# Heavy handling robot

**Who needs it and why**
- Foundries, press shops and car-part plants that load machines with castings, dies and grippers. They buy from our catalogue, through integrators.
- They want a floor-mounted, six-axis robot arm.

**What it must do**
- Payload: 165 kg, with its centre up to 250 mm in front of the tool face, or 250 mm off its axis, not both at once.
- Reach: 2,685 mm from the first axis to the wrist centre.
- Speeds from the floor up: 105, 94, 105, 150, 150 and 225°/s.
- Repeatability: ±0.3 mm at the tool face.
- The first axis covers ±180°.
- It keeps its position through a three-week shutdown.

**What it must fit**
- Tools: ISO 9409-1-125-6-M10.
- Floor plate: eight M20 anchors on a 650 mm circle, 10° to each side of the diagonals; two 16 mm pins on a 670 mm circle, at 70° and 250° from straight ahead.
- Our cabinet: six 400 V servo outputs, 24 V for brakes, two size 24 B plugs.

**Where it works**
- Dust and splashing coolant: IP54.
- Positive end stops on the first three axes, to ISO 10218-1.
- Apart from the arm itself, nothing that turns on the base reaches more than 800 mm from the first axis.
- Mass: 1,500 kg at most, for a customer's 2 t crane.
- Gearing is regreased from outside. A motor can be changed on site without parting the arm.

**Business**
- 200 a year; works cost €25,000.
- We are a machine builder with a general workshop. We can't turn anything longer than 1,000 mm.
- Tooling for any one piece must stay under €5,000.

## Design

**What 165 kg does to the arm**

1. **Load cases.** The payload weighs 165 × 9.81 = 1,619 N. The tool face lies 215 mm from the bend axis, so a load centred 250 mm beyond it asks 1,619 × 0.465 = 753 N m of the wrist. At 250 mm off the axis it asks 405 N m of the last axis. At full forward lean, a load at the tool face alone asks 1,619 × 2.573 = 4,166 N m of the shoulder.

**Getting 2.7 m out**

2. **Links.** The shoulder stands 327 mm forward and 670 mm up. The upper arm is 1,075 mm long, the elbow offset 225 and the forearm 1,280. With the shoulder at its limit of 80° forward they give 327 + 1,075 × sin 80° + √(225² + 1,280²) = 2,685 mm. A shoulder 310 mm forward would leave that 17 short.
   - A parallel linkage could bring the elbow's motor and reducer, about 72 kg, down to the shoulder and save 750 N m there. It adds a bar, a crank and their bearings to every robot. A plain serial arm costs less.

3. **A spring balancer at the shoulder.** With the arm's own weight I estimate 9,100 N m at full forward lean.
   - Drive alone: 9,100 / (190 × 0.85) = 56 N m of motor, nearly twice the size of the other main motors, and a reducer to match.
   - Counterweight: 4,900 N m at half a metre takes 1,000 kg, which breaks the mass limit.
   - Springs: three nested ones pull 41 kN on a crank of 120 mm, which gives 4.9 kN m. The outer spring sees about 730 N/mm² at the inside of its coils, so it is hot-coiled 60Si2MnA, tempered to 1,570 N/mm².
   - The barrel swings on trunnions 393 mm behind the waist axis, and so 720 behind the shoulder's. Its rear corner reaches about 680 mm.

**Six axes from two sizes of motor**

4. **Drives.** Three equal 30 N m motors and three equal 9.5 N m ones, all for 3,000 rpm, keep buying simple and serve the cost aim. Cycloidal reducers come last in every train. Output is motor torque × ratio × 0.85, or the reducer's rating if that is less, rounded down.

| Axis | Ratio | Needs, N m | Gives, N m |
|---|---|---|---|
| Waist | 170 | acceleration only | 4,300; peak 12,250 |
| Shoulder | 190 | 5,150 | 4,840 |
| Elbow | 170 | 4,200 | 4,300 |
| Roll | 120 | 780 | 950 |
| Bend | 119 | 780 | 900 |
| Twist | 80 | 405 | 460 |

   - The shoulder's worst pose is stretched out behind the base, where the balancer gives 3.8 kN m at most. It needs an estimated 4,750 there with the load at the tool face, and 1,619 × 0.25 more with it 250 mm beyond.
   - The elbow carries 1,619 × 1.765 = 2,860 from the load and an estimated 1,340 from forearm and wrist.
   - Roll and bend include about 25 for the hand's own weight.
   - The waist turns about 2,900 kg m², so its peak torque reaches 105°/s in some 0.43 s.

5. **Wrist motors behind the elbow.** Two 10 kg motors out in the wrist would add 2 × 98 × 1.3 = 255 N m at the elbow, which has about 100 to spare. So three nested shafts run through the forearm: a 45 mm tube for roll, a 30 mm tube for bend and a 15 mm shaft for twist. Mitre gears and spur gears in the wrist lead to the last two reducers. Backlash stays small: one mesh's 0.24 mm at a radius of 26, divided by 100, is 0.02 mm at the tool face, and the bend train's five meshes make less than 0.1.

6. **Keeping long shafts straight.** Over 1.1 m, a 15 mm steel shaft whirls at about 1,500 rpm, and it must run at 3,000. Two small bearings in rubber boots steady it at its third points. The 30 mm tube has a 4 mm wall. A standard 4 mm keyseat would reach its bore, so low keys are used, and 0.9 mm remains.

**Links that stay stiff**

7. **Ductile iron, sand cast.** At the forearm's waist, 124 mm across with an 11 mm wall, bending is 2.3 kN m / 101,000 mm³ = 23 N/mm². Stiffness governs, not strength. Aluminium has under half of iron's modulus and would need far thicker walls. Weldments would take many hours each. Patterns should fit the tooling limit, and cored boxes put metal outside.

8. **Upper arm on one side.** It bolts to one shoulder reducer and carries the elbow on one head, so the forearm swings past it. A second cheek and bearing would cost another casting and more machining.

**Stops, grease and cables**

9. **A full turn with a stop.** A fixed stop and a dog of any width can't give ±180°. The turret's dog therefore throws a swinging lever on the base against one of two polyurethane buffers. Shoulder and elbow have fixed buffers. All act about 3° beyond the working range.

10. **Sealing and grease.** O-rings seal the reducers and motor pilots, and lip seals the shafts. Eight nipples and twelve plugs let the reducers and gear rooms be flushed. A seal plate at each end keeps the hollow forearm dry.

11. **Cables.** Twelve screened cables rise through a 78 mm tube in the waist. Eight of them loop round the shoulder, run inside the upper arm and arch over to the elbow and wrist motors. This way is open and drains, so the connectors' backs are potted. Two lithium cells in a sealed box on the connector plate keep the encoders counting.

**Making**

- Base, turret, arm links, wrist housings and the balancer's barrel, cradle and eye: ductile iron, sand cast with cores; faces and bores machined, holes drilled in jigs. Faces to be machined get stock, and walls get draft.
- Wrist gear covers and balancer cap: A356, sand cast.
- Sixteen spur gears: 16MnCr5, turned, hobbed, case-hardened, ground in the bore.
- Bend tube (1,105 mm) and twist shaft (1,151 mm): too long to turn, so they are sawn from tube and bar that is ground without centres, with milled keyseats.
- Roll tube (919 mm), stub shafts, flanges, sleeves, pins, piston and rod: turned from C45 or 42CrMo4. The cable tube is S355, the seal plates and eye cover aluminium.
- Connector plate, elbow cover, motor plate and bracket: laser-cut steel.
- Stop lever: milled 42CrMo4.
- Battery box: printed PA12. Its gasket is cut from EPDM sheet, and its board is FR4.
- Bought: motors, reducers, mitre gears, bearings, seals, bushes, connectors and screws.

**Assembly and service**

1. Anchor the base; fit cable tube, waist stop, reducer and gear.
2. Bolt on the turret; fit the waist motor, then the shoulder reducer and motor.
3. Fit the upper arm, then the elbow housing with its reducer and motor.
4. Fit the forearm with its roll drive, the inner shafts, the rear gears and the wrist motors.
5. Build the wrist on a bench, bolt it on and close its covers.
6. Load the springs in a guarded press. Fit the balancer with a split spacer holding its rod.
7. Draw in the harness, grease, and set the axes to zero with a gauge bar.

Each motor draws out with its pinion or from its reducer, once the arm is propped. For the shoulder's, the split spacer must also be back in, or the springs can swing the arm.

**Check against the brief**

- Payload: met at the wrist. The elbow's margin is 2% on estimated masses, to be tested. **Missed at the shoulder** with the arm stretched out behind the base: there it holds the load continuously only with its centre within about 55 mm of the tool face. The balancer needs a longer crank, to give at least 5,150 − 4,840 = 310 N m more at every lean from about 30° back to the limit of 60°, and a margin on top for the estimated masses, to be tested like the elbow's. At 60° forward the springs give 4.1 kN m, which leaves the drive about 4,800 of its 4,840, so that margin is needed there too. Crank, rod and springs have to be worked out together, or the piston strikes the balancer's cap; the springs' room and stress and the tilt on the reducer have to be worked out with them for the longer stroke. The model that follows still has the short crank, and it can't be released until that is put right. The outer spring's life is to be tested too.
- Reach: met, 2,685 mm with the shoulder at its forward limit.
- Speeds: met for each axis alone; 3,000 rpm × 6 / ratio gives 105.9, 94.7, 105.9, 150, 151 and 225°/s. With all three wrist axes at full speed in the adverse sense, the twist motor would need 3,050 rpm and the bend motor 3,010, so the controller must slow them slightly.
- Repeatability: to be tested.
- Waist ±180°: met.
- Stops to ISO 10218-1: not shown. The waist brings 0.5 × 2,900 × 1.83² = 4.9 kJ to a buffer with a 12.5 mm wall. Buffers, pins, lever and dogs have to be sized for such blows on all three axes, then tested at full speed.
- Position memory: three weeks at 1 mA draws 0.5 Ah; to be tested.
- Tool face, floor plate and cabinet plugs: met, with six M10 on 125 mm round an 80 mm pilot, eight 22 mm holes on 650 and two 16 mm ones on 670 at the angles asked, and two size 24 B connectors.
- IP54: to be tested.
- 800 mm limit: met, about 680 mm.
- Mass: met. Arms of this class usually weigh about 1,200 kg; my sum of the pieces is nearer 1,280, against 1,500 at most.
- Greasing and motor change: met.
- Turning and tooling limits: the turning limit is met; patterns are not costed and need quotes against the €5,000.
- Works cost: not costed; the parts list has to be priced at 200 a year against €25,000. Equal motors, sand castings and the balancer serve it.

Weak spots that stay open:
- The balancer pulls 228 mm to one side of the middle of the shoulder reducer's bearings, which puts 9.3 kN m of tilt on them, and the reducer has to be bought with that rating, which the model's purchase text doesn't name yet. An outboard support would relieve them at the price of another casting.
- The keyseats leave thin metal in the bend tube; its fatigue strength at peak torque has yet to be worked out.
- Thick places in the castings need risers or chills.

design.py (build123d, millimetres) builds the pieces and their assembly, and ends with product, the parts list, where each made piece names the folder of its shop programs. Its other words: bodies: what moves as one, the first standing still; joins: how the copies of a body hold; joints: a tree, each at 0 in the pose drawn; stops: copies that meet at the end of a range; loops: pins that close a linkage; couples: gears, screws, belts and cables; followers: pushed along until they touch; springs: their two ends; cables: drawn only; order: each copy with the way it comes from, and how far; show: about six seconds of the product at work; stands: false if it is held, hung or bolted down; mounted: what a wall, door or bench holds; pushed: stays until it is moved on; yearly: how many are made in a year; spec: the ratings, loads, sizes and flows of such a product; drives: what moves each axis; tools: tool points with their payload. Part 1 of 5:

FILE: design.py
"""Six-axis industrial robot arm, 165 kg payload, 2685 mm reach, with a spring balancer."""

import math
from functools import cache
from typing import NamedTuple

from build123d import *


# Frames. Base and turret: the floor on the waist axis. Upper arm: the shoulder axis, z along the arm.
# Elbow and forearm: the forearm's axis above the elbow axis, x forward. Wrist: the wrist centre.
# Balancer: its trunnions, x toward the rod eye. Turned pieces lie along their own z.

PITCH = {3: 0.5, 4: 0.7, 5: 0.8, 6: 1, 8: 1.25, 10: 1.5, 12: 1.75, 16: 2, 20: 2.5}
TAP_DRILL = {3: 2.5, 4: 3.3, 5: 4.2, 6: 5, 8: 6.8, 10: 8.5, 12: 10.2, 16: 14, 20: 17.5}
CLEARANCE = {3: 3.4, 4: 4.5, 5: 5.5, 6: 6.6, 8: 9, 10: 11, 12: 13.5, 16: 17.5, 20: 22}
COUNTERBORE = {4: 8, 5: 10, 6: 11, 8: 15, 10: 18, 12: 20, 16: 26, 20: 33}
STOCK = 3  # on cast faces that are machined
LEAD_IN = 0.8  # chamfer at the mouth of a seat
SPIGOT_PLAY = (0.04, 0.12)  # comes off the male part of a pilot: up to 100 across, and over
DOWEL_PLAY = 0.02  # in the piece that is pushed over a dowel
SLOT_PLAY = (0.04, 2)  # across and along the slot of a dowel that only clocks its piece
EDGE_BREAK = 0.4  # on cut edges that a hand meets; it is machined or tumbled and not drawn
WAYS = {"+X": (1, 0, 0), "-X": (-1, 0, 0), "+Y": (0, 1, 0), "-Y": (0, -1, 0), "+Z": (0, 0, 1), "-Z": (0, 0, -1)}


def facing(way, x=0, y=0, z=0):
    """The plane through a point that looks along an axis."""
    return Plane(origin=(x, y, z), x_dir=(0, 1, 0) if "X" in way else (1, 0, 0), z_dir=WAYS[way])


def pilot(d):
    return d - SPIGOT_PLAY[d > 100]


def polar(radius, angle):
    return radius * math.cos(math.radians(angle)), radius * math.sin(math.radians(angle))


def on_circle(d, angles, first=0):
    """Points on a bolt circle: so many evenly spaced, or at the angles listed."""
    if isinstance(angles, int):
        angles = [first + 360 * k / angles for k in range(angles)]
    return tuple(polar(d / 2, a) for a in angles)


def radial(face, radius, angle, height):
    """The plane that looks outward on a rim about a face's normal."""
    return Plane(face.location * Rot(0, 0, angle) * Pos(radius, 0, height) * Rot(0, 90, 0))


def corners(length, width):
    return tuple((i * length / 2, j * width / 2) for i, j in ((1, 1), (-1, 1), (-1, -1), (1, -1)))


CENTRE = ((0, 0),)


class Holes(NamedTuple):
    """Like holes that go into a face; the plane looks out of the metal."""

    face: Plane
    points: tuple
    d: float
    depth: float
    tap: int = 0
    thread: float = 0  # length of the thread
    pitch: float = 0
    kind: str = "drill"  # or "flat", "ream"


def tapped(face, points, size, thread, through=False):
    depth = thread if through else thread + 3 * PITCH[size]
    return Holes(face, points, TAP_DRILL[size], depth, size, thread, PITCH[size])


class Bolts(NamedTuple):
    """A screwed joint: socket screws that pass through `grip` of one piece into the thread of another."""

    size: int
    length: int
    grip: float
    points: tuple

    def threads(self, face, through=0):
        return tapped(face, self.points, self.size, through or self.length - self.grip + 2 * PITCH[self.size], bool(through))

    def clearance(self, face, sunk=0):
        """face: the joint face, looking toward the heads. sunk: depth of the counterbore or spot face."""
        top = face.offset(self.grip + sunk)
        holes = [Holes(top, self.points, CLEARANCE[self.size], self.grip + sunk + 1)]
        return holes + [Holes(top, self.points, COUNTERBORE[self.size], sunk, kind="flat")] if sunk else holes

    def places(self, face):
        return [face.location * Pos(x, y, self.grip) for x, y in self.points]


class Slot(NamedTuple):
    """A short slot along the x of a plane that looks out of the metal."""

    face: Plane
    width: float
    length: float
    depth: float


class Dowels(NamedTuple):
    """ISO 2338 pins that are pressed so `deep` into one piece and clock another. face: the joint face, looking out of the first."""

    d: int
    length: int
    deep: float
    points: tuple

    def seats(self, face):
        return Holes(face, self.points, self.d, self.deep, kind="ream")

    def sockets(self, face, through=0):
        return Holes(-face, tuple((x, -y) for x, y in self.points), self.d + DOWEL_PLAY, through or self.length - self.deep + 1, kind="ream")

    @property
    def first(self):
        return self._replace(points=self.points[:1])

    def slot(self, face, through=0):
        """For the last pin. It points at the pilot or the pin that locates the piece, so their distance may stray."""
        *_, locator, pin = [face.from_local_coords(p) for p in CENTRE + self.points]
        across, along = SLOT_PLAY
        return Slot(Plane(pin, pin - locator, -face.z_dir), self.d + across, self.d + along, through or self.length - self.deep + 1)


class Seat(NamedTuple):
    """A machined round recess or bore, with a lead-in."""

    face: Plane
    d: float
    depth: float
    lead: float = LEAD_IN


class Pad(NamedTuple):
    """A face that is milled flat: size is a diameter, the sides of a rectangle with round corners, or a sketch."""

    face: Plane
    size: object
    height: float = 8


class Bearing(NamedTuple):
    bore: float
    outer: float
    width: float

    @property
    def tight_seat(self):
        """N7, for an outer ring that no circlip or cover holds."""
        return self.outer - 0.02


class Reducer(NamedTuple):
    """A bought cycloidal reducer. Lengths run back from the carrier's output face, which lies on z = 0."""

    flange_d: float
    body_d: float
    carrier_d: float
    flange_from: float
    flange_to: float
    length: float
    input_d: float
    ratio: float
    bearing: Bearing
    case: Bolts
    carrier: Bolts
    dowel: Dowels


class Motor(NamedTuple):
    """A bought servo motor with brake and encoder."""

    square: float
    flange: float
    stator: float
    brake: float
    encoder: float
    pilot_d: float
    shaft_d: float
    shaft: float
    key: int  # length
    bolts: Bolts

    @property
    def o_ring(self):
        """Round its pilot: bore and cord."""
        return round(self.pilot_d), 2


class Gear(NamedTuple):
    module: float
    teeth: int
    face: float

    @property
    def tip(self):
        return self.module * (self.teeth / 2 + 1)

    def centres(self, mate):
        return self.module * (self.teeth + mate.teeth) / 2

    def meshing(self, mate, way, turn):
        """How far a mate that stands in the direction `way` is turned, when this gear is turned so far."""
        return (way + 180 + (180 - (turn - way) * self.teeth) / mate.teeth) % (360 / mate.teeth)


# ---------------------------------------------------------------- axes and pose
SHOULDER_X, SHOULDER_Z = 327, 670
UPPER_ARM = 1075
ELBOW_OFFSET = 225
FOREARM = 1280
HAND = 215
LEAN = 29  # the upper arm leans back from upright
DIP = 8  # the forearm points below level
SHOULDER_RANGE = (-60, 80)  # from upright
ELBOW_RANGE = (-130, 70)  # from square
BEND_RANGE = 125
BUFFER, STOP_DEEP = Bearing(35, 60, 30), 54  # a dog meets a buffer 3 degrees beyond each end of the three main ranges
ZERO_HOLE = (6, 8)  # diameter and depth: a gauge bar drops into a pair of these across each joint when it stands at rest, as drawn

# ---------------------------------------------------------------- bought units
UNDER_MOTOR = on_circle(352, (55, 65, 115, 125))  # the turret's screws beside the waist pinion
WAIST = Reducer(
    485, 420, 390, 33, 63, 146, 130, 37.4, Bearing(374, 408, 21),
    Bolts(12, 50, 30, on_circle(455, 24, 7.5)), Bolts(16, 80, 57, on_circle(352, range(140, 361, 20)) + UNDER_MOTOR), Dowels(12, 30, 15, on_circle(352, (270,))),
)
SHOULDER = Reducer(
    325, 280, 250, 92, 117, 137, 52, 190, Bearing(210, 256, 20),
    Bolts(12, 45, 25, on_circle(302, 18)), Bolts(16, 50, 28, on_circle(180, [*range(54, 145, 18), *range(234, 325, 18)])), Dowels(12, 30, 15, on_circle(180, (0,))),
)
ELBOW = Reducer(
    294, 250, 220, 95, 117, 131, 52, 170, Bearing(192, 230, 19),
    Bolts(10, 40, 22, on_circle(272, 18)), Bolts(16, 50, 27, on_circle(170, 12)), Dowels(12, 30, 15, on_circle(170, (15,))),
)
ROLL = Reducer(
    216, 176, 150, 40, 60, 72, 62, 45, Bearing(130, 156, 10),
    Bolts(8, 35, 20, on_circle(196, 12, 15)), Bolts(10, 30, 15, on_circle(110, 12)), Dowels(8, 20, 10, on_circle(80, (15,))),
)
BEND = Reducer(
    189, 160, 130, 40, 56, 64, 26, 100, Bearing(124, 148, 10),
    Bolts(6, 30, 16, on_circle(174, 16, 11.25)), Bolts(10, 70, 53, on_circle(100, range(60, 301, 24))), Dowels(8, 20, 10, on_circle(100, (36,))),
)
TWIST = Reducer(
    160, 130, 108, 18, 32, 58, 26, 80, Bearing(100, 120, 9),
    Bolts(6, 25, 14, on_circle(145, 16, 11.25)), Bolts(10, 20, 7, on_circle(60, 8)), Dowels(6, 16, 8, on_circle(94, (22.5,))),
)
MAIN_MOTOR = Motor(180, 18, 160, 55, 50, 114.3, 35, 79, 50, Bolts(12, 35, 18, on_circle(200, 4, 45)))
WRIST_MOTOR = Motor(130, 14, 130, 45, 40, 110, 22, 58, 40, Bolts(8, 25, 14, on_circle(145, 4, 45)))
MOTOR_PILOT = 4
MOTOR_RECESS = (2.75, 1.6)  # for the O-ring round a motor's pilot: width and depth
PILOT = 5  # a carrier's rim enters its link so far
SEAL_ROOM = 0.5  # between a reducer's front main bearing and its output seal
B6002, B6006, B6202 = Bearing(15, 32, 9), Bearing(30, 55, 13), Bearing(15, 35, 11)
B6702, B6802, B6806 = Bearing(15, 21, 4), Bearing(15, 24, 5), Bearing(30, 42, 7)
B6809, B6818 = Bearing(45, 58, 7), Bearing(90, 115, 13)
B22210 = Bearing(50, 90, 28)  # the sealed type
SHIM = Bearing(15, 21, 0.5)  # DIN 988
LARGE_SEAL, TUBE_SEAL = Bearing(90, 110, 12), Bearing(45, 62, 8)
CIRCLIP = {32: (33.7, 1.3, 1.2), 42: (44.5, 1.85, 1.75)}  # DIN 472 by bore: groove diameter and width, ring thickness
KEY = {15: (5, 5, 3, 2.3), 22: (6, 6, 3.5, 2.8), 30: (8, 5, 3.1, 2), 35: (10, 8, 5, 3.3), 45: (14, 6, 4, 2.1)}  # DIN 6885-1 by shaft: width, height, depth in shaft and hub; 30 and 45, the tubes' sizes, to DIN 6885-3

# ---------------------------------------------------------------- gearing
WAIST_PINION, WAIST_GEAR = Gear(3, 22, 28), Gear(3, 100, 24)
ROLL_PINION, ROLL_GEAR = Gear(2, 18, 28), Gear(2, 48, 24)
LARGE_MITRE, SMALL_MITRE = Gear(3, 24, 12), Gear(2, 24, 10)
BACKLASH = 0.12
WRIST_GEAR, WRIST_IDLER = Gear(2, 26, 12), Gear(2, 44, 13)  # gear, idler and gear lie in a row on each cheek
REAR_PINION, REAR_IDLER, TUBE_GEAR = Gear(2, 26, 12), Gear(2, 26, 13), Gear(2, 31, 14)  # from the bend and twist motors to the two inner shafts
WAIST_CENTRES, ROLL_CENTRES = WAIST_GEAR.centres(WAIST_PINION), ROLL_GEAR.centres(ROLL_PINION)
REAR_CENTRES, WRIST_CENTRES = 95, 2 * WRIST_GEAR.centres(WRIST_IDLER)
GEAR_NOSE, GEAR_TEETH, GEAR_SCREW, GEAR_END = -5, 2, 18.5, 23  # along a wrist gear, from the cheek's face
TUBE_GEAR_LENGTH = 24
IDLER_SEAT = (14.97, 11)  # for an idler's pin: diameter and depth
IDLER_PIN_LENGTH = 24
IDLER_BOLT = Bolts(5, 12, 5, CENTRE)  # in an aluminium cover it draws pin, inner ring and shim against the boss


class RearTrain(NamedTuple):
    """A motor that stands in the direction `way` drives a wheel on the forearm's axis through an idler."""

    wheel: Gear
    way: float

    @property
    def idler_way(self):
        inner, outer = self.wheel.centres(REAR_IDLER), REAR_IDLER.centres(REAR_PINION)
        return self.way + math.degrees(math.acos((inner**2 + REAR_CENTRES**2 - outer**2) / (2 * inner * REAR_CENTRES)))

    @property
    def idler(self):
        return polar(self.wheel.centres(REAR_IDLER), self.idler_way)

    @property
    def motor(self):
        return polar(REAR_CENTRES, self.way)

    @property
    def idler_turn(self):
        return self.wheel.meshing(REAR_IDLER, self.idler_way, INNER_TURN)

    @property
    def pinion_turn(self):
        gap = Vector(self.motor) - Vector(self.idler)
        return REAR_IDLER.meshing(REAR_PINION, math.degrees(math.atan2(gap.Y, gap.X)), self.idler_turn)


INNER_TURN = 180  # the two inner shafts turn their set screws to the access plugs
BEND_TRAIN, TWIST_TRAIN = RearTrain(TUBE_GEAR, 45), RearTrain(WRIST_GEAR, 135)

# ---------------------------------------------------------------- base
FOOT_D, FOOT = 710, 20
BASE_D, BASE_TOP = 510, 205
BASE_FLOOR = (95, 112)  # closes the grease room
BOX_BACK, BOX_WIDTH, BOX_TOP = -425, 300, 200
WALL = 14
TUBE_D, TUBE_BORE = 90, 78
BASE_FACE = facing("+Z", z=BASE_TOP)
BOX_FACE = facing("-X", BOX_BACK, 0, 102)
TUBE_FACE = facing("+Z", z=BASE_FLOOR[1])
PLATE = (284, 180, 6)
PLATE_BOLTS = Bolts(6, 16, PLATE[2], corners(260, 158) + corners(50, 158))
CONNECTORS = ((-38, -8), (-38, 44))  # power above signals
CONNECTOR_BOLTS = Bolts(4, 10, 5, tuple((x + u, y + v) for x, y in CONNECTORS for u, v in corners(130, 32)))  # size 24 B housings
BATTERY_X, GLAND_Y = 76, 50  # the cells lie outside the plate in a sealed box of their own
BATTERY_ROOM, BATTERY_WALL, BATTERY_FLANGE = (66, 124, 36), 3, (80, 156)
BATTERY_BOLTS = Bolts(4, 12, 7, corners(60, 144))
GASKET, GASKET_REBATE = (4, 2), (5, 1.6)  # width and height
BOARD, BOARD_AT, STANDOFF = (60, 96, 1.6), (BATTERY_X, -11), 10
BOARD_PLUG, HOLDER_X, HOLDER_Y = (0, 40), 12, 17  # the socket, and the plus pins of the two cell holders
BOARD_BOLTS = Bolts(3, 6, BOARD[2], corners(50, 86))
EARTH_LUG, LOCK_WASHER = 1, 0.6  # thicknesses
EARTH_Y = (CONNECTORS[0][1] + CONNECTORS[1][1]) / 2
EARTH_BOLT = Bolts(5, 8, EARTH_LUG + 2 * LOCK_WASHER, ((-95, -EARTH_Y),))  # the lower washer bites through the paint
ANCHORS = on_circle(650, (35, 55, 125, 145, 215, 235, 305, 325))  # for M20
FOOT_DOWELS = on_circle(670, (70, 250))  # 16 H7, for the pins of the floor plate
FOOT_EYES = on_circle(636, 4, 45)  # for the four M20 eye bolts by which the folded robot is slung
WAIST_INLET = radial(Plane.XY, BASE_D / 2 - 1, 135, BASE_FLOOR[1] + 4), CENTRE  # grease rises from the sump through the reducer
LEVER_X, LEVER, LEVER_BUFFER = -390, (30, 12, 128), (50, 83)  # the waist's swing stop: pivot; hub radius, tip radius and length; a buffer from the pivot
STOP_BLOCK = (128, 240, 140)  # under it, in the box's roof: length, width, underside
CLIP_BORE, LARGE_CLIP_BORE = 39, 59  # round eight and twelve cables in a braided sleeve; the sleeve is left out
CLIP_BOLT = Bolts(6, 8, 2, ((14, 0),))
BASE_CLIP = Plane((82, 25, 74), (0, 1, 0), (0, 0, -1))  # before it the harness lies in a loop, so that the connector plate can be drawn out

# ---------------------------------------------------------------- turret
WAIST_FACE = facing("+Z", z=BASE_TOP + WAIST.flange_to)
TURRET_PARTING, TURRET_FLOOR, TURRET_RIM = 320, 345, 462
BOWL = ((278, 250, 145, 48, 110), (320, 258, 215, 65, 110), (380, 256, 285, 75, 95), (440, 254, 335, 85, 85), (480, 252, 365, 88, 80))  # z, radius, the nose's x, y and radius
BOWL_WALL = 20
GEAR_ROOM = (316, 328)  # diameter, top
EAR_R, EAR_Y = 178, (67, 132)
EAR_FACE = facing("-Y", SHOULDER_X, EAR_Y[0], SHOULDER_Z)
SHOULDER_MOTOR_FACE = facing("+Y", SHOULDER_X, 117, SHOULDER_Z)
WAIST_MOTOR_FACE = facing("+Z", 0, WAIST_CENTRES, 398)
SHELF_X, SHELF_Z, SHELF_UNDER = -185, 350, 316
SHOULDER_STOPS = on_circle(406, (122, 310))
SHOULDER_DOG = (226, 84)  # on the arm's hub: angle and width
SHOULDER_ZERO = 12  # angle of the gauge holes on ear and hub
WAIST_DOG = (280, 26)  # under the nose: x and radius
WAIST_GEAR_Z = 294
WAIST_OUTLET = facing("+Z", z=TURRET_FLOOR - 1), on_circle(240, (315,))
LIFTING_PAD, LIFTING_PAD_UNDER = facing("+Z", 15, -250, 326), 283
LIFTING_HOLES = tapped(LIFTING_PAD, ((-90, -24), (90, -24)), 20, 44, True)  # with the one on the ear, for three eye bolts
SHOULDER_PORTS = SHOULDER_MOTOR_FACE, on_circle(214, (90, 270))
WAIST_CLIP = Plane((-175, 145, 368), (-1, 0, 0), (0, 0, 1))
TURRET_CLIP = Plane((340, EAR_Y[1], 500), (0, 0, -1), (0, 1, 0))

# ---------------------------------------------------------------- upper arm
ARM_EDGE = ((150, -20), (128, 100), (97, 290), (86, 500), (90, 700), (108, 870))  # half width, z
ARM_FACES = ((-80, -292, -30), (140, -308, -39), (360, -329, -74), (580, -351, -131), (800, -364, -164), (1020, -366, -165), (1240, -366, -165))  # z, outer y, inner y
HEAD_R, HEAD_TANGENT = 147, -16
ARM_EDGE_R = 16
HUB_R, HUB_Y = 178, (-100, 28)
HUB_FACE = facing("-Y", y=EAR_Y[0] - SHOULDER.flange_to)
ELBOW_Y = -128
HEAD_FACE = facing("-Y", 0, ELBOW_Y - ELBOW.flange_to, UPPER_ARM)
RECESS_FACE = facing("-Y", 0, -292, UPPER_ARM)
RECESS_R, RECESS_TIP = 126, (135, 52)
BOLT_WELL = Seat(RECESS_FACE, 200, HEAD_FACE.origin.Y - ELBOW.carrier.grip - RECESS_FACE.origin.Y)
LUG = (156, 10, 68)  # x, z, radius
CRANK = (-119, -14)  # x, z: the balancer's pull passes through the axis with the arm 3 degrees back
CRANK_FACE = facing("-Y", CRANK[0], -168, CRANK[1])
CRANK_SEAT = Seat(CRANK_FACE, 55, 100)  # it reaches through the boss into the hub
COVER_BOLTS = Bolts(6, 16, 6, on_circle(218, (0, 60, 120, 180)) + ((-34, -126), (34, -126)))
COVER_PLUG = (64, 70, 3)  # hole, head and the head's height
ARM_CLIP = Plane((105.3, -230, 150), (0, 1, 0), Vector(-1, 0, 0).rotate(Axis.Y, -10))
COVER_CLIP = facing("+Z", 0, -90, COVER_BOLTS.grip)  # below the axis, so that the loop slackens as the elbow leaves the middle of its range

# ---------------------------------------------------------------- elbow housing and forearm
CASE_BACK, CASE_FRONT = -38, 195
GEAR_CASE = ((-44, 136, 132, -10, 72, -125, 40), (30, 130, 126, -22, 70, -122, 78), (110, 118, 116, -42, 64, -115, 100), (180, 106, 106, -58, 58, -106, 100))  # x, half width, top, z of the chine, half width of the bottom, bottom, corner radius
CASE_WALL = 16
PARTITION = (23, 45)  # carries the bearings and idlers
TUBE_BACK = PARTITION[0] - TUBE_GEAR_LENGTH
SHAFT_GEAR_X = TUBE_BACK + GEAR_NOSE
IDLER_REACH = REAR_IDLER.face / 2 + SHIM.width  # from the middle of the teeth to the idler's boss
REAR_BOSSES = [facing("-X", TUBE_BACK + TUBE_GEAR.face / 2 + IDLER_REACH, *BEND_TRAIN.idler), facing("-X", SHAFT_GEAR_X - GEAR_TEETH - WRIST_GEAR.face / 2 + IDLER_REACH, *TWIST_TRAIN.idler)]
MOTOR_PLATE = 12
DRUM_FACE = facing("-Y", 0, ELBOW_Y, -ELBOW_OFFSET)
ELBOW_MOTOR_FACE = facing("+Y", 0, -86, -ELBOW_OFFSET)
BACK_FACE, FRONT_FACE = facing("-X", CASE_BACK), facing("+X", CASE_FRONT)
WRIST_MOTORS = ((0, -ROLL_CENTRES), BEND_TRAIN.motor, TWIST_TRAIN.motor)  # y, z for roll, bend and twist
MOTOR_PLATE_BOLTS = Bolts(6, 16, 5, tuple((s * y, -z) for s in (1, -1) for y, z in ((33, 123), (125, 96), (127, 30), (102, -52), (75, -100))))
MOTOR_PLATE_DOWELS = Dowels(6, 16, 8, ((89, 77), (-89, 77)))  # reamed with the bores in both pieces
BRACKET_BOLTS = Bolts(6, 20, MOTOR_PLATE, ((-85, 18), (-113, 18)))
BRACKET_LINE, BRACKET_WIDTH = (BRACKET_BOLTS.points[0], (-134, 18), (-270, -103)), 24
BRACKET_CLIP = Plane((*BRACKET_LINE[-1], MOTOR_PLATE), (1, 1, 0), (0, 0, 1))
ELBOW_STOPS = on_circle(360, (37, 90))
ELBOW_DOGS = (243, 304)  # angles on the arm's head
ELBOW_ZERO = 190  # angle of the gauge hole on the drum
ELBOW_PORTS = ELBOW_MOTOR_FACE.offset(STOCK), on_circle(206, (0, 180))
ACCESS_PORTS = facing("+Y", y=130), ((TUBE_BACK + GEAR_SCREW, 0), (SHAFT_GEAR_X - GEAR_SCREW, 0))  # grease outlets, and ways for the key of the gears' set screws
CASE_TOP = facing("+Z", 72, 0, 128)
CASE_INLET, CASE_EYE = (CASE_TOP, ((-16, 0),)), ((20, 0),)  # for grease, and for an M12 eye bolt
FOREARM_END = 990
FOREARM_ROWS = ((84, 222), (74, 290), (64, 450), (62, 620), (66, 780), (73, 890), (84, 925), (104, 952))  # radius, x
FOREARM_WALL = 11
FOREARM_FLANGE_R, FOREARM_SPIGOT = 112, (160, 6)
FOREARM_PADS = ((345, 78), (530, 76), (770, 79))  # x, top
FOREARM_BOLTS = Bolts(10, 35, 16, on_circle(196, 16, 11.25))
FOREARM_FACE = facing("+X", FOREARM_END)
FOREARM_DOWEL = Dowels(8, 20, 10, on_circle(196, (90,)))
SEAL_PLATE, SEAL_PLATE_SUNK = (144, 12), 32  # one at each end keeps the grease out of the hollow forearm: diameter and thickness; the front one's depth
ROLL_INLET = facing("-Z", FOREARM_END - 21, 0, 1 - ROLL.flange_d / 2), CENTRE

# ---------------------------------------------------------------- wrist
FORK_BACK, FORK_R, FORK_SPIGOT = -205, 105, (140, 5)
CHEEK, NEAR_Y, FAR_Y = 60, 100, 90  # the inner faces; the outer face on the bend reducer's side, and on the side of the twist's gears
NEAR_R, FAR_R, HEEL_R = 105, 72, 47
FORK_BOLTS = Bolts(8, 30, 14, on_circle(186, [*range(56, 125, 17), *range(236, 305, 17)]))
FORK_DOWEL = Dowels(8, 20, 10, on_circle(186, (39,)))
NEAR_FACE, FAR_FACE = facing("-Y", y=-NEAR_Y), facing("+Y", y=FAR_Y)
HAND_R, NOSE_R = 70, 80
NOSE_FACE = facing("+X", 158)
BEND_FACE = NEAR_FACE.offset(-BEND.length)
TRUNNION_Y = 45
TRUNNION_FACE = facing("+Y", y=TRUNNION_Y)
CARTRIDGE_D = 56  # lets a small mitre gear through
TRUNNION_BOLTS = Bolts(6, 45, 34, on_circle(72, (60, 90, 120, 240, 270, 300)))
SLEEVE_FACE = facing("+X", 92)
SLEEVE_BOLTS = Bolts(5, 16, 6, on_circle(70, 4, 45))
# The wrist is one grease room. Fresh grease is driven from a nipple to whichever plug is out, and so through each reducer and gear train in turn.
BEND_INLET = facing("-Z", 0, 9 - NEAR_Y, 1 - NEAR_R), CENTRE
FORK_PORTS = facing("-Z", -165, 0, -61), ((0, 12), (0, -12))
HAND_PORTS = facing("-X", 2 - HAND_R), ((0, 0), (20, 0))
NOSE_OUTLET = facing("-Z", 134, 0, -NOSE_R), CENTRE
SMALL_BACK, LARGE_BACK = 36, 60  # the mitre gears' mounting distances
TUBE_STOP = SMALL_BACK + SHIM.width  # a shoulder in the large mitre gear's bore: it places the bend tube's end, and with that the small gear
STUB_START = 18  # from the gears' apex
SMALL_SEATS, LARGE_SEATS = (44, FAR_Y + GEAR_NOSE), (LARGE_BACK, NEAR_Y + GEAR_NOSE)  # outer faces of a stub shaft's two bearings
COVER_FLANGE, COVER_ROOF, COVER_WALL, COVER_RING = 12, 27, 4.5, 36

# ---------------------------------------------------------------- balancer
BALANCER_Y = -205
TRUNNION = (-393, 543)  # x, z
BARREL_R, BAND_R, BARREL_BORE = 143, 156, 252
BARREL_BACK, BAND_FROM, BARREL_FRONT = -165, 340, 408
SPRING_SEAT, SPRING_STEP = 380, 12  # the outer spring's, in the barrel; each step centres a ground end coil
SPRING_BAR = "60Si2MnA, coiled hot, oil-hardened and tempered to 1570 MPa"  # GB/T 1222; the springs are shot-peened after tempering
SPRINGS = ((239, 28, 10, 778), (169, 20, 13.5, 700), (115, 14, 18.5, 555))  # outside, wire, active coils, free length; the ends are closed and ground
BOSS_Y, CHEEK_Y = 150, (152.2, 205)
CRADLE_BOLTS = Bolts(20, 60, 28, ((35, -178), (-35, -178), (0, 178), (-38, 178)))  # the far pair stays outside the gears' room
CRADLE_DOWELS = Dowels(12, 40, 13, ((0, -178), (40, 178)))  # driven in through the foot
PIN_BOLTS = Bolts(6, 16, 4, on_circle(58, 4, 45))
CAP_BOLTS = Bolts(8, 35, 21, on_circle(266, 8, 22.5))
CAP_SPIGOT = 248
GUIDE_D, ROD_D, ROD_END = 76, 50, (40, 55)
EYE_R, EYE_HALF, EYE_SHANK = 68, 26, 185
EYE_BOLTS = Bolts(6, 16, 4, on_circle(112, 8, 22.5))


# ================================================================ features
def outline(points):
    """A closed sketch through (x, y) or (x, y, corner radius)."""
    with BuildSketch() as flat:
        with BuildLine():
            Polyline(*[p[:2] for p in points], close=True)
        make_face()
        for p in points:
            if len(p) > 2:
                fillet(flat.vertices().sort_by_distance((*p[:2], 0))[0], p[2])
    return flat.face()


def teardrop(r0, r1, at):
    """A circle about the origin, another about `at`, and their tangents."""
    way = math.degrees(math.atan2(at[1], at[0]))
    turn = math.degrees(math.acos((r0 - r1) / math.hypot(*at)))
    big = [Vector(polar(r0, way + a)) for a in (turn, 180, -turn)]
    small = [Vector(at) + Vector(polar(r1, way + a)) for a in (-turn, 0, turn)]
    with BuildSketch() as flat:
        with BuildLine():
            ThreePointArc(*big)
            Line(big[2], small[0])
            ThreePointArc(*small)
            Line(small[2], big[0])
        make_face()
    return flat.face()


def disc(r, at=(0, 0)):
    with BuildSketch() as flat:
        with Locations(at):
            Circle(r)
    return flat.face()


def oblong(length, width, r, at=(0, 0)):
    with BuildSketch() as flat:
        with Locations(at):
            RectangleRounded(length, width, r)
    return flat.face()


def turned(profile, face=Plane.XY):
    """A (radius, height) profile revolved about a plane's normal."""
    with BuildPart() as body:
        revolve(Plane.XZ * (profile if isinstance(profile, Face) else outline(profile)), Axis.Z)
    return face * body.solid()


def ring(inner_d, outer_d, start, end):
    return turned([(inner_d / 2, start), (outer_d / 2, start), (outer_d / 2, end), (inner_d / 2, end)])


def lofted(face, *levels, ruled=False):
    """A solid through (height, sketch) pairs over a plane."""
    with BuildPart() as body:
        loft([face.offset(height) * sketch for height, sketch in levels], ruled=ruled)
    return body.solid()


def prism(face, sketch, start, end):
    with BuildPart() as body:
        extrude(face.offset(start) * sketch, end - start, dir=face.z_dir)
    return body.solid()


def drafted(face, length, width, r, start, parting, end, at=(0, 0), draft=2):
    """A block with round corners that has draft both ways from the parting."""
    levels = sorted({start, min(max(parting, start), end), end})
    less = [abs(h - parting) * math.tan(math.radians(draft)) for h in levels]
    return lofted(face, *[(h, oblong(length - 2 * s, width - 2 * s, max(r - s, 2), at)) for h, s in zip(levels, less)], ruled=True)


def remove(*solids):
    add(list(solids), mode=Mode.SUBTRACT)


def pad_outline(size):
    return size if isinstance(size, Face) else oblong(*size, 21) if isinstance(size, tuple) else disc(size / 2)


def mill_pads(*pads):
    for face, size, height in pads:
        remove(prism(face, pad_outline(size), 0, height))


def bore(*seats):
    remove(*[turned([(0, -depth), (d / 2, -depth), (d / 2, -lead), *[(d / 2 + lead, 0)] * (lead > 0), (0, 0)], face) for face, d, depth, lead in seats])


def drill(*patterns):
    tools = []
    for h in patterns:
        r = h.d / 2
        side = [(r, -h.depth), (r, 0)]
        if h.tap:
            side = [(r, -h.depth), (r, -h.thread)] * (h.depth > h.thread) + [(h.tap / 2, -h.thread), (h.tap / 2, 0)]
        tool = turned([(0, -h.depth), *side, (0, 0)])
        tools += [h.face.location * Pos(*p) * tool for p in h.points]
    remove(*tools)


def mill_slots(*slots):
    for slot in slots:
        with BuildSketch() as flat:
            SlotOverall(slot.length, slot.width)
        remove(prism(slot.face, flat.face(), -slot.depth, 0))


def circlip_groove(face, d):
    """face: where the ring bears on the bearing."""
    remove(prism(face, disc(CIRCLIP[d][0] / 2), 0, CIRCLIP[d][1]))


def clip_boss(clip, height):
    return turned([(0, -height), (17, -height), (14, 0, 2), (0, 0)], Plane(clip.location * Pos(*CLIP_BOLT.points[0])))


def ring_recess(motor_face, motor=MAIN_MOTOR):
    width, depth = MOTOR_RECESS
    return Pad(motor_face.offset(-depth), motor.o_ring[0] + 2 * width, depth)


def zero_hole(rim):
    d, depth = ZERO_HOLE
    return Holes(rim.offset(2), CENTRE, d, depth + 2, kind="ream")


def stop_seats(face, points):
    return [Seat(Plane(face.location * Pos(*at)), BUFFER.bore, STOP_DEEP) for at in points]


def idler_seat(boss):
    return Holes(boss, CENTRE, *IDLER_SEAT, kind="ream")


def grease_port(face, points, depth, spot=2):
    """M10 x 1 for a DIN 71412 nipple or a plug, with a spot face on cast skin."""
    return [Holes(face, points, 9, depth, 10, 10, 1)] + [Holes(face.offset(spot), points, 18, spot, kind="flat")] * (spot > 0)


# ================================================================ castings
# Each is its outer body with machining stock, less its cored rooms, less what is machined.
ALONG_X, ACROSS = facing("+X"), facing("-Y")


# ---------------------------------------------------------------- base
def buttresses(inset, top):
    rows = [(z, reach - inset, width - 2 * inset) for z, reach, width in ((-2, 320, 124), (90, 294, 108), (158, 275, 96), (198, 236, 80)) if z <= top]
    one = lofted(Plane.XY, *[(z, oblong(reach - 150, width, 30 - inset, (reach / 2 + 75, 0))) for z, reach, width in rows], ruled=True)
    return [Rot(0, 0, a) * one for a in (-90, 0, 90)]


def stop_block(start, end):
    length, width, _ = STOP_BLOCK
    return drafted(Plane.XY, length, width, 12, start, BOX_TOP - 2, end, (BOX_BACK + length / 2 - 1, 0))


@cache
def base_body():
    r, top = BASE_D / 2, BASE_TOP + STOCK
    with BuildPart() as body:
        add(turned([(0, -STOCK), (FOOT_D / 2, -STOCK), (FOOT_D / 2 - 1, FOOT + 1, 5), (r + 1, FOOT + 4, 14), (r - 3, 168, 20), (242, 184, 12), (241, top), (0, top)]))
        add(buttresses(0, BASE_TOP))
        add(drafted(Plane.XY, 280, BOX_WIDTH + 12, 16, -STOCK, -STOCK, BOX_TOP, (BOX_BACK + 134.2, 0), 1.2))
        add(stop_block(BOX_TOP - 2, top))
        floor = BASE_FLOOR[1]
        remove(turned([(0, floor + STOCK), (58, floor + STOCK), (64, floor - 2), (205.5, floor - 2, 8), (207.5, top + 1), (0, top + 1)]))
    return body.part


@cache
def base_room():
    r = BASE_D / 2 - 18
    with BuildPart() as room:
        add(turned([(0, -STOCK - 1), (r, -STOCK - 1), (r - 3, BASE_FLOOR[0], 14), (43, BASE_FLOOR[0]), (42, BASE_FLOOR[1] + 8), (0, BASE_FLOOR[1] + 8)]))
        add(buttresses(18, BASE_FLOOR[0]))
        add(drafted(Plane.XY, 148, BOX_WIDTH - 2 * WALL, 20, -STOCK - 1, -STOCK - 1, BOX_TOP - WALL, (BOX_BACK + 96, 0)))
        add(drafted(Plane.XY, 180, 200, 20, -STOCK - 1, -STOCK - 1, BASE_FLOOR[0] - 4, (-230, 0)))  # way for the harness
        add(prism(BOX_FACE, oblong(230, 100, 15, (0, 15)), -40, 14))
        remove(clip_boss(BASE_CLIP, 24), stop_block(STOP_BLOCK[2], BOX_TOP - 2))
    return room.part


BASE_PADS = {
    "foot": Pad(facing("-Z"), FOOT_D + 240),
    "top": Pad(BASE_FACE, 490),
    "floor": Pad(TUBE_FACE, 130),
    "box": Pad(BOX_FACE, (330, 230), 12),
    "stop": Pad(facing("+Z", BOX_BACK + STOP_BLOCK[0] / 2, 0, BASE_TOP), (STOP_BLOCK[0] + 12, STOP_BLOCK[1] + 12)),
}
BASE_SEATS = {"reducer": Seat(BASE_FACE, WAIST.body_d, 85), "tube": Seat(TUBE_FACE, TUBE_D, 18)}
WAIST_STOP_SEATS = stop_seats(BASE_FACE, [(LEVER_X + LEVER_BUFFER[0], s * LEVER_BUFFER[1]) for s in (1, -1)] + [(LEVER_X, 0)])
FOOT_SKIN = facing("+Z", z=FOOT + 5)
BASE_HOLES = [
    Holes(FOOT_SKIN, ANCHORS, 22, FOOT + 6),
    Holes(FOOT_SKIN, ANCHORS + FOOT_EYES, 40, 5, kind="flat"),
    tapped(facing("+Z", z=FOOT), FOOT_EYES, 20, FOOT, True),
    Holes(FOOT_SKIN, FOOT_DOWELS, 16, FOOT + 6, kind="ream"),
    WAIST.case.threads(BASE_FACE),
    PLATE_BOLTS.threads(BOX_FACE),
    CLIP_BOLT.threads(BASE_CLIP),
    *grease_port(*WAIST_INLET, 55, 0),
    Holes(facing("+Y", -370, BOX_WIDTH / 2 + 7, 9), CENTRE, 12, 24),  # drains what runs down the cable tube
    zero_hole(radial(Plane.XY, 252, 135, 150)),
]


def make_base():
    with BuildPart() as base:
        add(base_body())
        remove(base_room())
        mill_pads(*BASE_PADS.values())
        bore(*BASE_SEATS.values(), *WAIST_STOP_SEATS)
        drill(*BASE_HOLES)
    return base.part


# ---------------------------------------------------------------- turret
def bowl(inset):
    return lofted(Plane.XY, *[(z, teardrop(r - inset, nose - inset, (x, y))) for z, r, x, y, nose in BOWL])


def ear():
    front = Vector(polar(EAR_R, -17)) + Vector(SHOULDER_X, SHOULDER_Z)
    back = Vector(polar(EAR_R, 177)) + Vector(SHOULDER_X, SHOULDER_Z)
    with BuildPart() as plate:
        with BuildSketch(facing("-Y", y=EAR_Y[1])):
            with BuildLine():
                ThreePointArc(front, (SHOULDER_X, SHOULDER_Z + EAR_R), back)
                Polyline(back, (132, 335), (290, 335), (345, 380), (418, 460), front)
            make_face()
        extrude(amount=EAR_Y[1] - EAR_Y[0] + STOCK)
        fillet(plate.faces().sort_by(Axis.Y)[-1].edges(), 10)
        for x, z in SHOULDER_STOPS:
            add(prism(EAR_FACE, Pos(x, z) * teardrop(33, 52, (-0.22 * x, -0.22 * z)), -62, STOCK))
    return plate.part


@cache
def turret_body():
    foot = WAIST_FACE.origin.Z - PILOT - STOCK
    with BuildPart() as dish:
        add(bowl(BOWL_WALL))
        split(bisect_by=Plane.XY.offset(TURRET_FLOOR))
    with BuildPart() as body:
        add(bowl(0))
        rim = TURRET_FLOOR + 2
        remove(prism(ACROSS, outline([(-300, rim), (-70, rim, 250), (150, 422, 500), (232, TURRET_RIM, 60), (500, TURRET_RIM), (500, 500), (-300, 500)]), -300, 300))
        remove(dish.part)
        remove(drafted(Plane.XY, 120, 36, 10, TURRET_FLOOR - 14, SHELF_Z, SHELF_Z, (228, EAR_Y[0] - STOCK - 18)))  # thins the heavy place at the ear's root
        add(turned([(0, foot), (207, foot), (209, BOWL[0][0] + 4), (0, BOWL[0][0] + 4)]))
        add(turned([(0, TURRET_FLOOR - 4), (74, TURRET_FLOOR - 4), (68, SHELF_Z + STOCK), (0, SHELF_Z + STOCK)]))  # boss for the seal
        add(ear())
        add(drafted(Plane.XY, 200, 200, 24, 280, TURRET_PARTING, WAIST_MOTOR_FACE.origin.Z + STOCK, (0, WAIST_CENTRES)))
        add(drafted(Plane.XY, 164, 424, 16, SHELF_UNDER, TURRET_PARTING, SHELF_Z + STOCK, (SHELF_X, BALANCER_Y)))
        add(drafted(Plane.XY, 120, 250, 16, 296, TURRET_PARTING, TURRET_PARTING - 1, (SHELF_X + 5, -262)))  # rib under the shelf
        add(drafted(Plane.XY, 240, 100, 16, LIFTING_PAD_UNDER, TURRET_PARTING, LIFTING_PAD.origin.Z, tuple(LIFTING_PAD.origin)[:2]))
        x, r = WAIST_DOG
        add(lofted(Plane.XY, *[(z, disc(r + more, (x - back, 0))) for z, more, back in ((BASE_TOP + 4, -0.6, 0), (BASE_TOP + 30, 0, 0), (256, 4, 0), (TURRET_PARTING, 24, 18), (340, 10, 24))], ruled=True))
        add(clip_boss(WAIST_CLIP, 26))
    return body.part


@cache
def turret_room():
    """The gears' room, with the ways for the cable tube and the pinion."""
    d, top = GEAR_ROOM
    with BuildPart() as room:
        add(turned([(0, 258), (d / 2 + 1, 258), (d / 2, top, 4), (48, top), (47, SHELF_Z + 6), (0, SHELF_Z + 6)]))
        add(turned([(0, 288), (44, 288, 4), (53, 404), (0, 404)], facing("+Z", y=WAIST_CENTRES)))
    return room.part


@cache
def turret_windows():
    with BuildPart() as room:
        add(turned([(0, 6), (137, 6), (136, -19), (126, -19), (120, -29, 4), (54, -29), (54, -53), (124, -53), (126, -70), (0, -70)], EAR_FACE))
        add(prism(ALONG_X, oblong(62, 84, 14, (28, 408)), 285, 470))
    return room.part


TURRET_PADS = {
    "foot": Pad(facing("-Z", z=WAIST_FACE.origin.Z - PILOT), 430),
    "motor": Pad(WAIST_MOTOR_FACE, (204, 204)),
    "shelf": Pad(facing("+Z", SHELF_X, BALANCER_Y, SHELF_Z), (170, 430)),
    "gate": Pad(facing("-Y", SHELF_X, BALANCER_Y - 210, 335), (180, 60)),
    "seal": Pad(facing("+Z", z=SHELF_Z), 146),
    "well": Pad(SHOULDER_MOTOR_FACE, 244, 4),
    "waist ring": ring_recess(WAIST_MOTOR_FACE),
    "shoulder ring": ring_recess(SHOULDER_MOTOR_FACE),
    "ear": Pad(EAR_FACE, outline([(-200, 210, 21), (-200, -110, 21), (75, -201, 21), (200, -201, 21), (200, 210, 21)]), 4),
}
TURRET_SEATS = {
    "carrier": Seat(TURRET_PADS["foot"].face, WAIST.carrier_d, PILOT),
    "waist motor": Seat(WAIST_MOTOR_FACE, MAIN_MOTOR.pilot_d, 8, 0),
    "seal": Seat(TURRET_PADS["seal"].face, LARGE_SEAL.outer, LARGE_SEAL.width + 1),
    "reducer": Seat(EAR_FACE, SHOULDER.body_d, 22),
    "shoulder motor": Seat(SHOULDER_MOTOR_FACE, MAIN_MOTOR.pilot_d, 22, 0),
}
SHOULDER_STOP_SEATS = stop_seats(EAR_FACE, SHOULDER_STOPS)
TURRET_SLOT = WAIST.dowel.slot(WAIST_FACE)
TURRET_HOLES = [
    *WAIST.carrier._replace(points=WAIST.carrier.points[: -len(UNDER_MOTOR)]).clearance(WAIST_FACE, 30),
    *WAIST.carrier._replace(points=UNDER_MOTOR).clearance(WAIST_FACE, WAIST_MOTOR_FACE.origin.Z - WAIST_FACE.origin.Z - WAIST.carrier.grip),
    MAIN_MOTOR.bolts.threads(SHOULDER_MOTOR_FACE, 22),
    SHOULDER.case.threads(EAR_FACE)._replace(depth=EAR_Y[1] - EAR_Y[0] + 1),
    MAIN_MOTOR.bolts.threads(WAIST_MOTOR_FACE),
    CRADLE_BOLTS.threads(TURRET_PADS["shelf"].face)._replace(depth=56),
    CRADLE_DOWELS.seats(TURRET_PADS["shelf"].face),
    LIFTING_HOLES,
    tapped(radial(EAR_FACE, EAR_R, 90, -33), CENTRE, 20, 30),
    zero_hole(radial(Plane.XY, 256, 135, 305)),
    zero_hole(radial(EAR_FACE, EAR_R, SHOULDER_ZERO, -20)),
    *grease_port(*WAIST_OUTLET, 20),
    *grease_port(*SHOULDER_PORTS, 22, 0),
    CLIP_BOLT.threads(TURRET_CLIP),
    CLIP_BOLT.threads(WAIST_CLIP),
]


def make_turret():
    with BuildPart() as turret:
        add(turret_body())
        remove(turret_room(), turret_windows())
        mill_pads(*TURRET_PADS.values())
        bore(*TURRET_SEATS.values(), *SHOULDER_STOP_SEATS)
        mill_slots(TURRET_SLOT)
        drill(*TURRET_HOLES)
    return turret.part


# ---------------------------------------------------------------- upper arm
def half_shank(inset, way):
    """One side of the parting: the box section from hub to head, waisted, cranked outward, and crowned for draft."""
    edge = [(x - inset, z) for x, z in ARM_EDGE]
    x, z = polar(HEAD_R - inset, HEAD_TANGENT)
    edge[0], end = (edge[0][0], edge[0][1] - inset), (x, UPPER_ARM + z)
    with BuildPart() as slab:
        for z, outer, inner in ARM_FACES:
            with BuildSketch(Plane.XY.offset(z)):
                with BuildLine():
                    a, b, far = outer + inset, inner - inset, way * 170
                    outside, inside = ThreePointArc((-far, a + 2), (0, a), (far, a + 9)), ThreePointArc((far, b - 9), (0, b), (-far, b - 2))
                    Line(outside @ 1, inside @ 0)
                    Line(inside @ 1, outside @ 0)
                make_face()
        loft()
    with BuildPart() as body:
        with BuildSketch(ACROSS):
            with BuildLine():
                side = Spline(*edge, end, tangents=[polar(1, 101), polar(1, 90 + HEAD_TANGENT)])
                mirror(side, Plane.YZ)
                ThreePointArc(end, (0, UPPER_ARM + HEAD_R - inset), (-end[0], end[1]))
                Line(edge[0], (-edge[0][0], edge[0][1]))
            make_face()
        extrude(amount=400)
        add(slab.part, mode=Mode.INTERSECT)
        rim = [e for e in body.edges() if abs((e @ 0.5).X) > 1 and (e @ 0.5).Z > 0 and abs((e % 0.5).Y) < 0.9]
        fillet(rim, ARM_EDGE_R - inset / 2)
        split(bisect_by=Plane.YZ, keep=Keep.TOP if way > 0 else Keep.BOTTOM)
    return body.part


def shank(inset):
    with BuildPart() as body:
        add([half_shank(inset, way) for way in (1, -1)])
    return body.part


def hub_bosses():
    x, z, r = LUG
    with BuildPart() as lug:
        add(lofted(ACROSS, (90, disc(55, (122, 45))), (297, disc(r, (x, z)))))
        fillet(lug.faces().sort_by(Axis.Y)[0].edges(), 10)
        add(turned([(0, 290), (38, 290), (36, 304, 2), (0, 304)], facing("-Y", x, 0, z)))
    hub = turned([(0, -HUB_Y[1] - 1), (HUB_R, -HUB_Y[1] + 3, 4), (HUB_R, 40, 120), (158, -HUB_Y[0], 12), (130, -HUB_Y[0] + 1, 6), (122, 80, 6), (0, 80)], ACROSS)
    return [hub, lug.part, turned([(0, -92), (50, -92), (46, STOCK), (0, STOCK)], CRANK_FACE)]


@cache
def arm_body():
    with BuildPart() as body:
        add(shank(0))
        add(hub_bosses())
        add(turned([(0, 316), (52, 316), (44, 332, 3), (0, 336)], facing("-Y", z=335)))
        angle, width = SHOULDER_DOG
        add(prism(ACROSS, Rot(0, 0, angle) * oblong(50, width, 4, (175, 0)), -22, 24))
        add(prism(ACROSS, Rot(0, 0, angle) * oblong(33, width, 4, (183.5, 0)), 4 - EAR_Y[0], -22))  # the dog reaches to the foot of its stops
        add([prism(facing("-Y", 0, ELBOW_Y, UPPER_ARM), Rot(0, 0, a) * oblong(34, 64, 4, (168, 0)), 4, 60) for a in ELBOW_DOGS])
    return body.part


@cache
def arm_room():
    with BuildPart() as notch:
        add(prism(ACROSS, outline([(-170, 275), (0, 275, 70), (86, 70, 80), (88, -60), (-170, -60)]), 150, 345))
        add(prism(ALONG_X, outline([(-165, -70), (-165, 273, 70), (-350, 273), (-350, -70)]), -180, 180), mode=Mode.INTERSECT)
    tip, r = RECESS_TIP
    with BuildPart() as room:
        add(shank(WALL))
        split(bisect_by=Plane.XY.offset(UPPER_ARM - 150), keep=Keep.BOTTOM)
        add(notch.part)
        remove(*hub_bosses())
        add(lofted(ACROSS, (115, disc(36, (126, 41))), (278, disc(LUG[2] - 21, (153, 13)))))  # the lug is hollow
        add(prism(facing("+X", 0, -200, 26), disc(28), 60, 130))
        add(turned([(0, -126), (17, -126), (24, -CRANK_SEAT.depth), (24, 5), (0, 5)], CRANK_FACE))  # lets the crank pin be driven out
        add(turned([(0, STOCK - BOLT_WELL.depth), (BOLT_WELL.d / 2 - 4, STOCK - BOLT_WELL.depth), (BOLT_WELL.d / 2 - STOCK, 4), (0, 4)], RECESS_FACE))
        add(lofted(RECESS_FACE, (STOCK, teardrop(RECESS_R - 3, r - 3, (0, -tip))), (80, teardrop(RECESS_R + 3, r + 3, (0, -tip)))))
    return room.part


@cache
def arm_pockets():
    """The reducers lie in these."""
    return [turned([(0, -PILOT - 1), (r - 2, -PILOT - 1, 3), (r + 1, -84), (0, -84)], face) for r, face in ((147, HUB_FACE), (129, HEAD_FACE))]


ARM_PADS = {"gate": Pad(facing("+Y", 0, HUB_Y[1] - 4, -163), oblong(60, 44, 19)), "crank": Pad(CRANK_FACE, 98, 4), "recess": Pad(RECESS_FACE, teardrop(RECESS_R - 5, RECESS_TIP[1] - 5, (0, -RECESS_TIP[0])), 4)}
ARM_SEATS = {
    "hub": Seat(facing("+Y", y=HUB_FACE.origin.Y + PILOT + 1), SHOULDER.carrier_d, PILOT + 1),
    "head": Seat(facing("+Y", 0, HEAD_FACE.origin.Y + PILOT + 1, UPPER_ARM), ELBOW.carrier_d, PILOT + 1),
    "bolt well": BOLT_WELL,
    "crank": CRANK_SEAT,
}
ARM_SLOTS = {"hub": SHOULDER.dowel.slot(HUB_FACE), "head": ELBOW.dowel.slot(HEAD_FACE)}
ARM_HOLES = [
    *SHOULDER.carrier.clearance(HUB_FACE, 3),
    *ELBOW.carrier.clearance(HEAD_FACE),
    COVER_BOLTS.threads(RECESS_FACE),
    CLIP_BOLT.threads(-ARM_CLIP.offset(-WALL), WALL),
    *[tapped(rim, CENTRE, 16, 20) for rim in (radial(ACROSS, HUB_R, 180, 5), radial(HEAD_FACE, HEAD_R, 180, 20))],  # for two eye bolts
    zero_hole(radial(ACROSS, HUB_R, SHOULDER_ZERO - LEAN, -5)),
    zero_hole(radial(HEAD_FACE, HEAD_R, ELBOW_ZERO - LEAN - DIP, -45)),
]


def make_upper_arm():
    with BuildPart() as arm:
        add(arm_body())
        remove(arm_room(), *arm_pockets())
        mill_pads(*ARM_PADS.values())
        bore(*ARM_SEATS.values())
        mill_slots(*ARM_SLOTS.values())
        drill(*ARM_HOLES)
    return arm.part

# ---------------------------------------------------------------- elbow housing
def case_section(row, inset=0):
    _, half, top, chine, keel, bottom, r = row
    half, keel, r = half - inset, keel - inset / 2, r - inset
    side = [(half, top - inset - 3, r), (half, chine + inset / 4, 0.6 * r), (keel, bottom + inset + 2, 0.6 * r)]
    return outline([(0, top - inset), *side, (0, bottom + inset), *[(-y, z, c) for y, z, c in side[::-1]]])


def motor_plate_outline(margin=0):
    side = [(136 + margin, -133 - margin, 24), (136 + margin, 10 + margin / 4, 24), (69 + margin / 2, 131 + margin, 14)]
    return outline(side + [(-x, y, r) for x, y, r in side[::-1]])


@cache
def elbow_body():
    drum = facing("-Y", z=-ELBOW_OFFSET)
    with BuildPart() as body:
        add(lofted(ALONG_X, *[(row[0], case_section(row)) for row in GEAR_CASE]))
        add(turned([(0, 150), (FOREARM_FLANGE_R - 12, 150), (FOREARM_FLANGE_R + 1, 166, 10), (FOREARM_FLANGE_R + 1, CASE_FRONT + 2), (0, CASE_FRONT + 2)], ALONG_X))
        add(turned([(0, 0), (HEAD_R + 3, 0), (HEAD_R, STOCK - ELBOW_Y), (0, STOCK - ELBOW_Y)], drum))
        add(lofted(drum, (0, outline([(40, 10), (147, 10), (176, 160), (40, 160)])), (70, outline([(50, 30), (138, 30), (150, 160), (50, 160)]))))  # gusset
        for x, z in ELBOW_STOPS:
            add(lofted(drum, *[(h, Pos(x, z) * teardrop(r, r + 12, (-0.3 * x, -0.3 * z))) for h, r in ((0, 35), (STOCK - ELBOW_Y, 32))]))
        add(drafted(ACROSS, 100, 30, 6, -45, 0, 45, (72, 115)))  # pad for the grease inlet and the eye bolt
    return body.part


@cache
def elbow_rooms():
    """The rear gears' room, the roll gears' room, the well for the motor and the pocket for the reducer."""
    with BuildPart() as rear:
        add(lofted(ALONG_X, (CASE_BACK - 8, case_section(GEAR_CASE[0], CASE_WALL)), (PARTITION[0] + STOCK, case_section(GEAR_CASE[1], CASE_WALL))))
        remove(prism(ELBOW_PADS["partition"].face, oblong(60, 130, 20), -STOCK, STOCK))
        remove(*[turned([(0, -40), (16, -40), (15, 2), (0, 2)], boss) for boss in REAR_BOSSES])
        remove(turned([(0, -STOP_DEEP - 10), (30, -STOP_DEEP - 10, 6), (31, 0), (0, 0)], ELBOW_STOP_SEATS[1].face))
    with BuildPart() as gears:
        add(turned([(0, PARTITION[1]), (104, PARTITION[1], 8), (98, 110, 60), (88, 158, 10), (76, 166), (77, CASE_FRONT + 8), (0, CASE_FRONT + 8)], ALONG_X))
    with BuildPart() as well:
        add(turned([(0, STOCK), (126, STOCK), (129, 88), (0, 88)], ELBOW_MOTOR_FACE))
        split(bisect_by=Plane.XY.offset(-126), keep=Keep.BOTTOM)
        add(prism(BACK_FACE, motor_plate_outline(5), 5, 120))  # way for the motor plate
        add(turned([(0, 6), (122, 6), (121, -13), (112, -13), (110, -22, 4), (54, -22), (54, -50), (0, -50)], DRUM_FACE))
    return [rear.part, gears.part, well.part]


PARTITION_FACE = facing("-X", PARTITION[0])
PINION_FACE = facing("-X", PARTITION[0], *WRIST_MOTORS[0])
ELBOW_PADS = {
    "drum": Pad(DRUM_FACE, 430),
    "motor": Pad(ELBOW_MOTOR_FACE, oblong(184, 184, 27), 4),
    "ring": ring_recess(ELBOW_MOTOR_FACE),
    "back": Pad(BACK_FACE, motor_plate_outline(3)),
    "partition": Pad(facing("-X", PARTITION[0], 0, -35), (64, 134), 4),
    "bend idler": Pad(REAR_BOSSES[0], 36, 4),
    "twist idler": Pad(REAR_BOSSES[1], 36, 4),
    "front": Pad(FRONT_FACE, 232),
}
ELBOW_SEATS = {
    "reducer": Seat(DRUM_FACE, ELBOW.body_d, 16),
    "motor": Seat(DRUM_FACE.offset(-22), MAIN_MOTOR.pilot_d, 24),
    "tube bearing": Seat(PARTITION_FACE, B6006.tight_seat, B6006.width),
    "tube way": Seat(PARTITION_FACE.offset(-B6006.width), 48, 10, 0),
    "pinion bearing": Seat(PINION_FACE, B6809.tight_seat, 17),
    "pinion way": Seat(PINION_FACE.offset(-17), 53, 6, 0),
    "forearm": Seat(FRONT_FACE, FOREARM_SPIGOT[0], FOREARM_SPIGOT[1] + 2),
}
ELBOW_STOP_SEATS = stop_seats(DRUM_FACE, ELBOW_STOPS)
GEAR_CASE_BORES = [MOTOR_PLATE_DOWELS.seats(BACK_FACE), *[idler_seat(boss) for boss in REAR_BOSSES]]
GREASE_WAYS = Holes(PARTITION_FACE, ((48, 66), (-48, 66)), 12, 24)  # low in the partition
ELBOW_ZERO_HOLE = zero_hole(radial(DRUM_FACE, HEAD_R, ELBOW_ZERO, -18))
CASE_EYE_SEAT, CASE_EYE_HOLE = Holes(CASE_TOP.offset(3), CASE_EYE, 30, 3, kind="flat"), tapped(CASE_TOP, CASE_EYE, 12, 16)
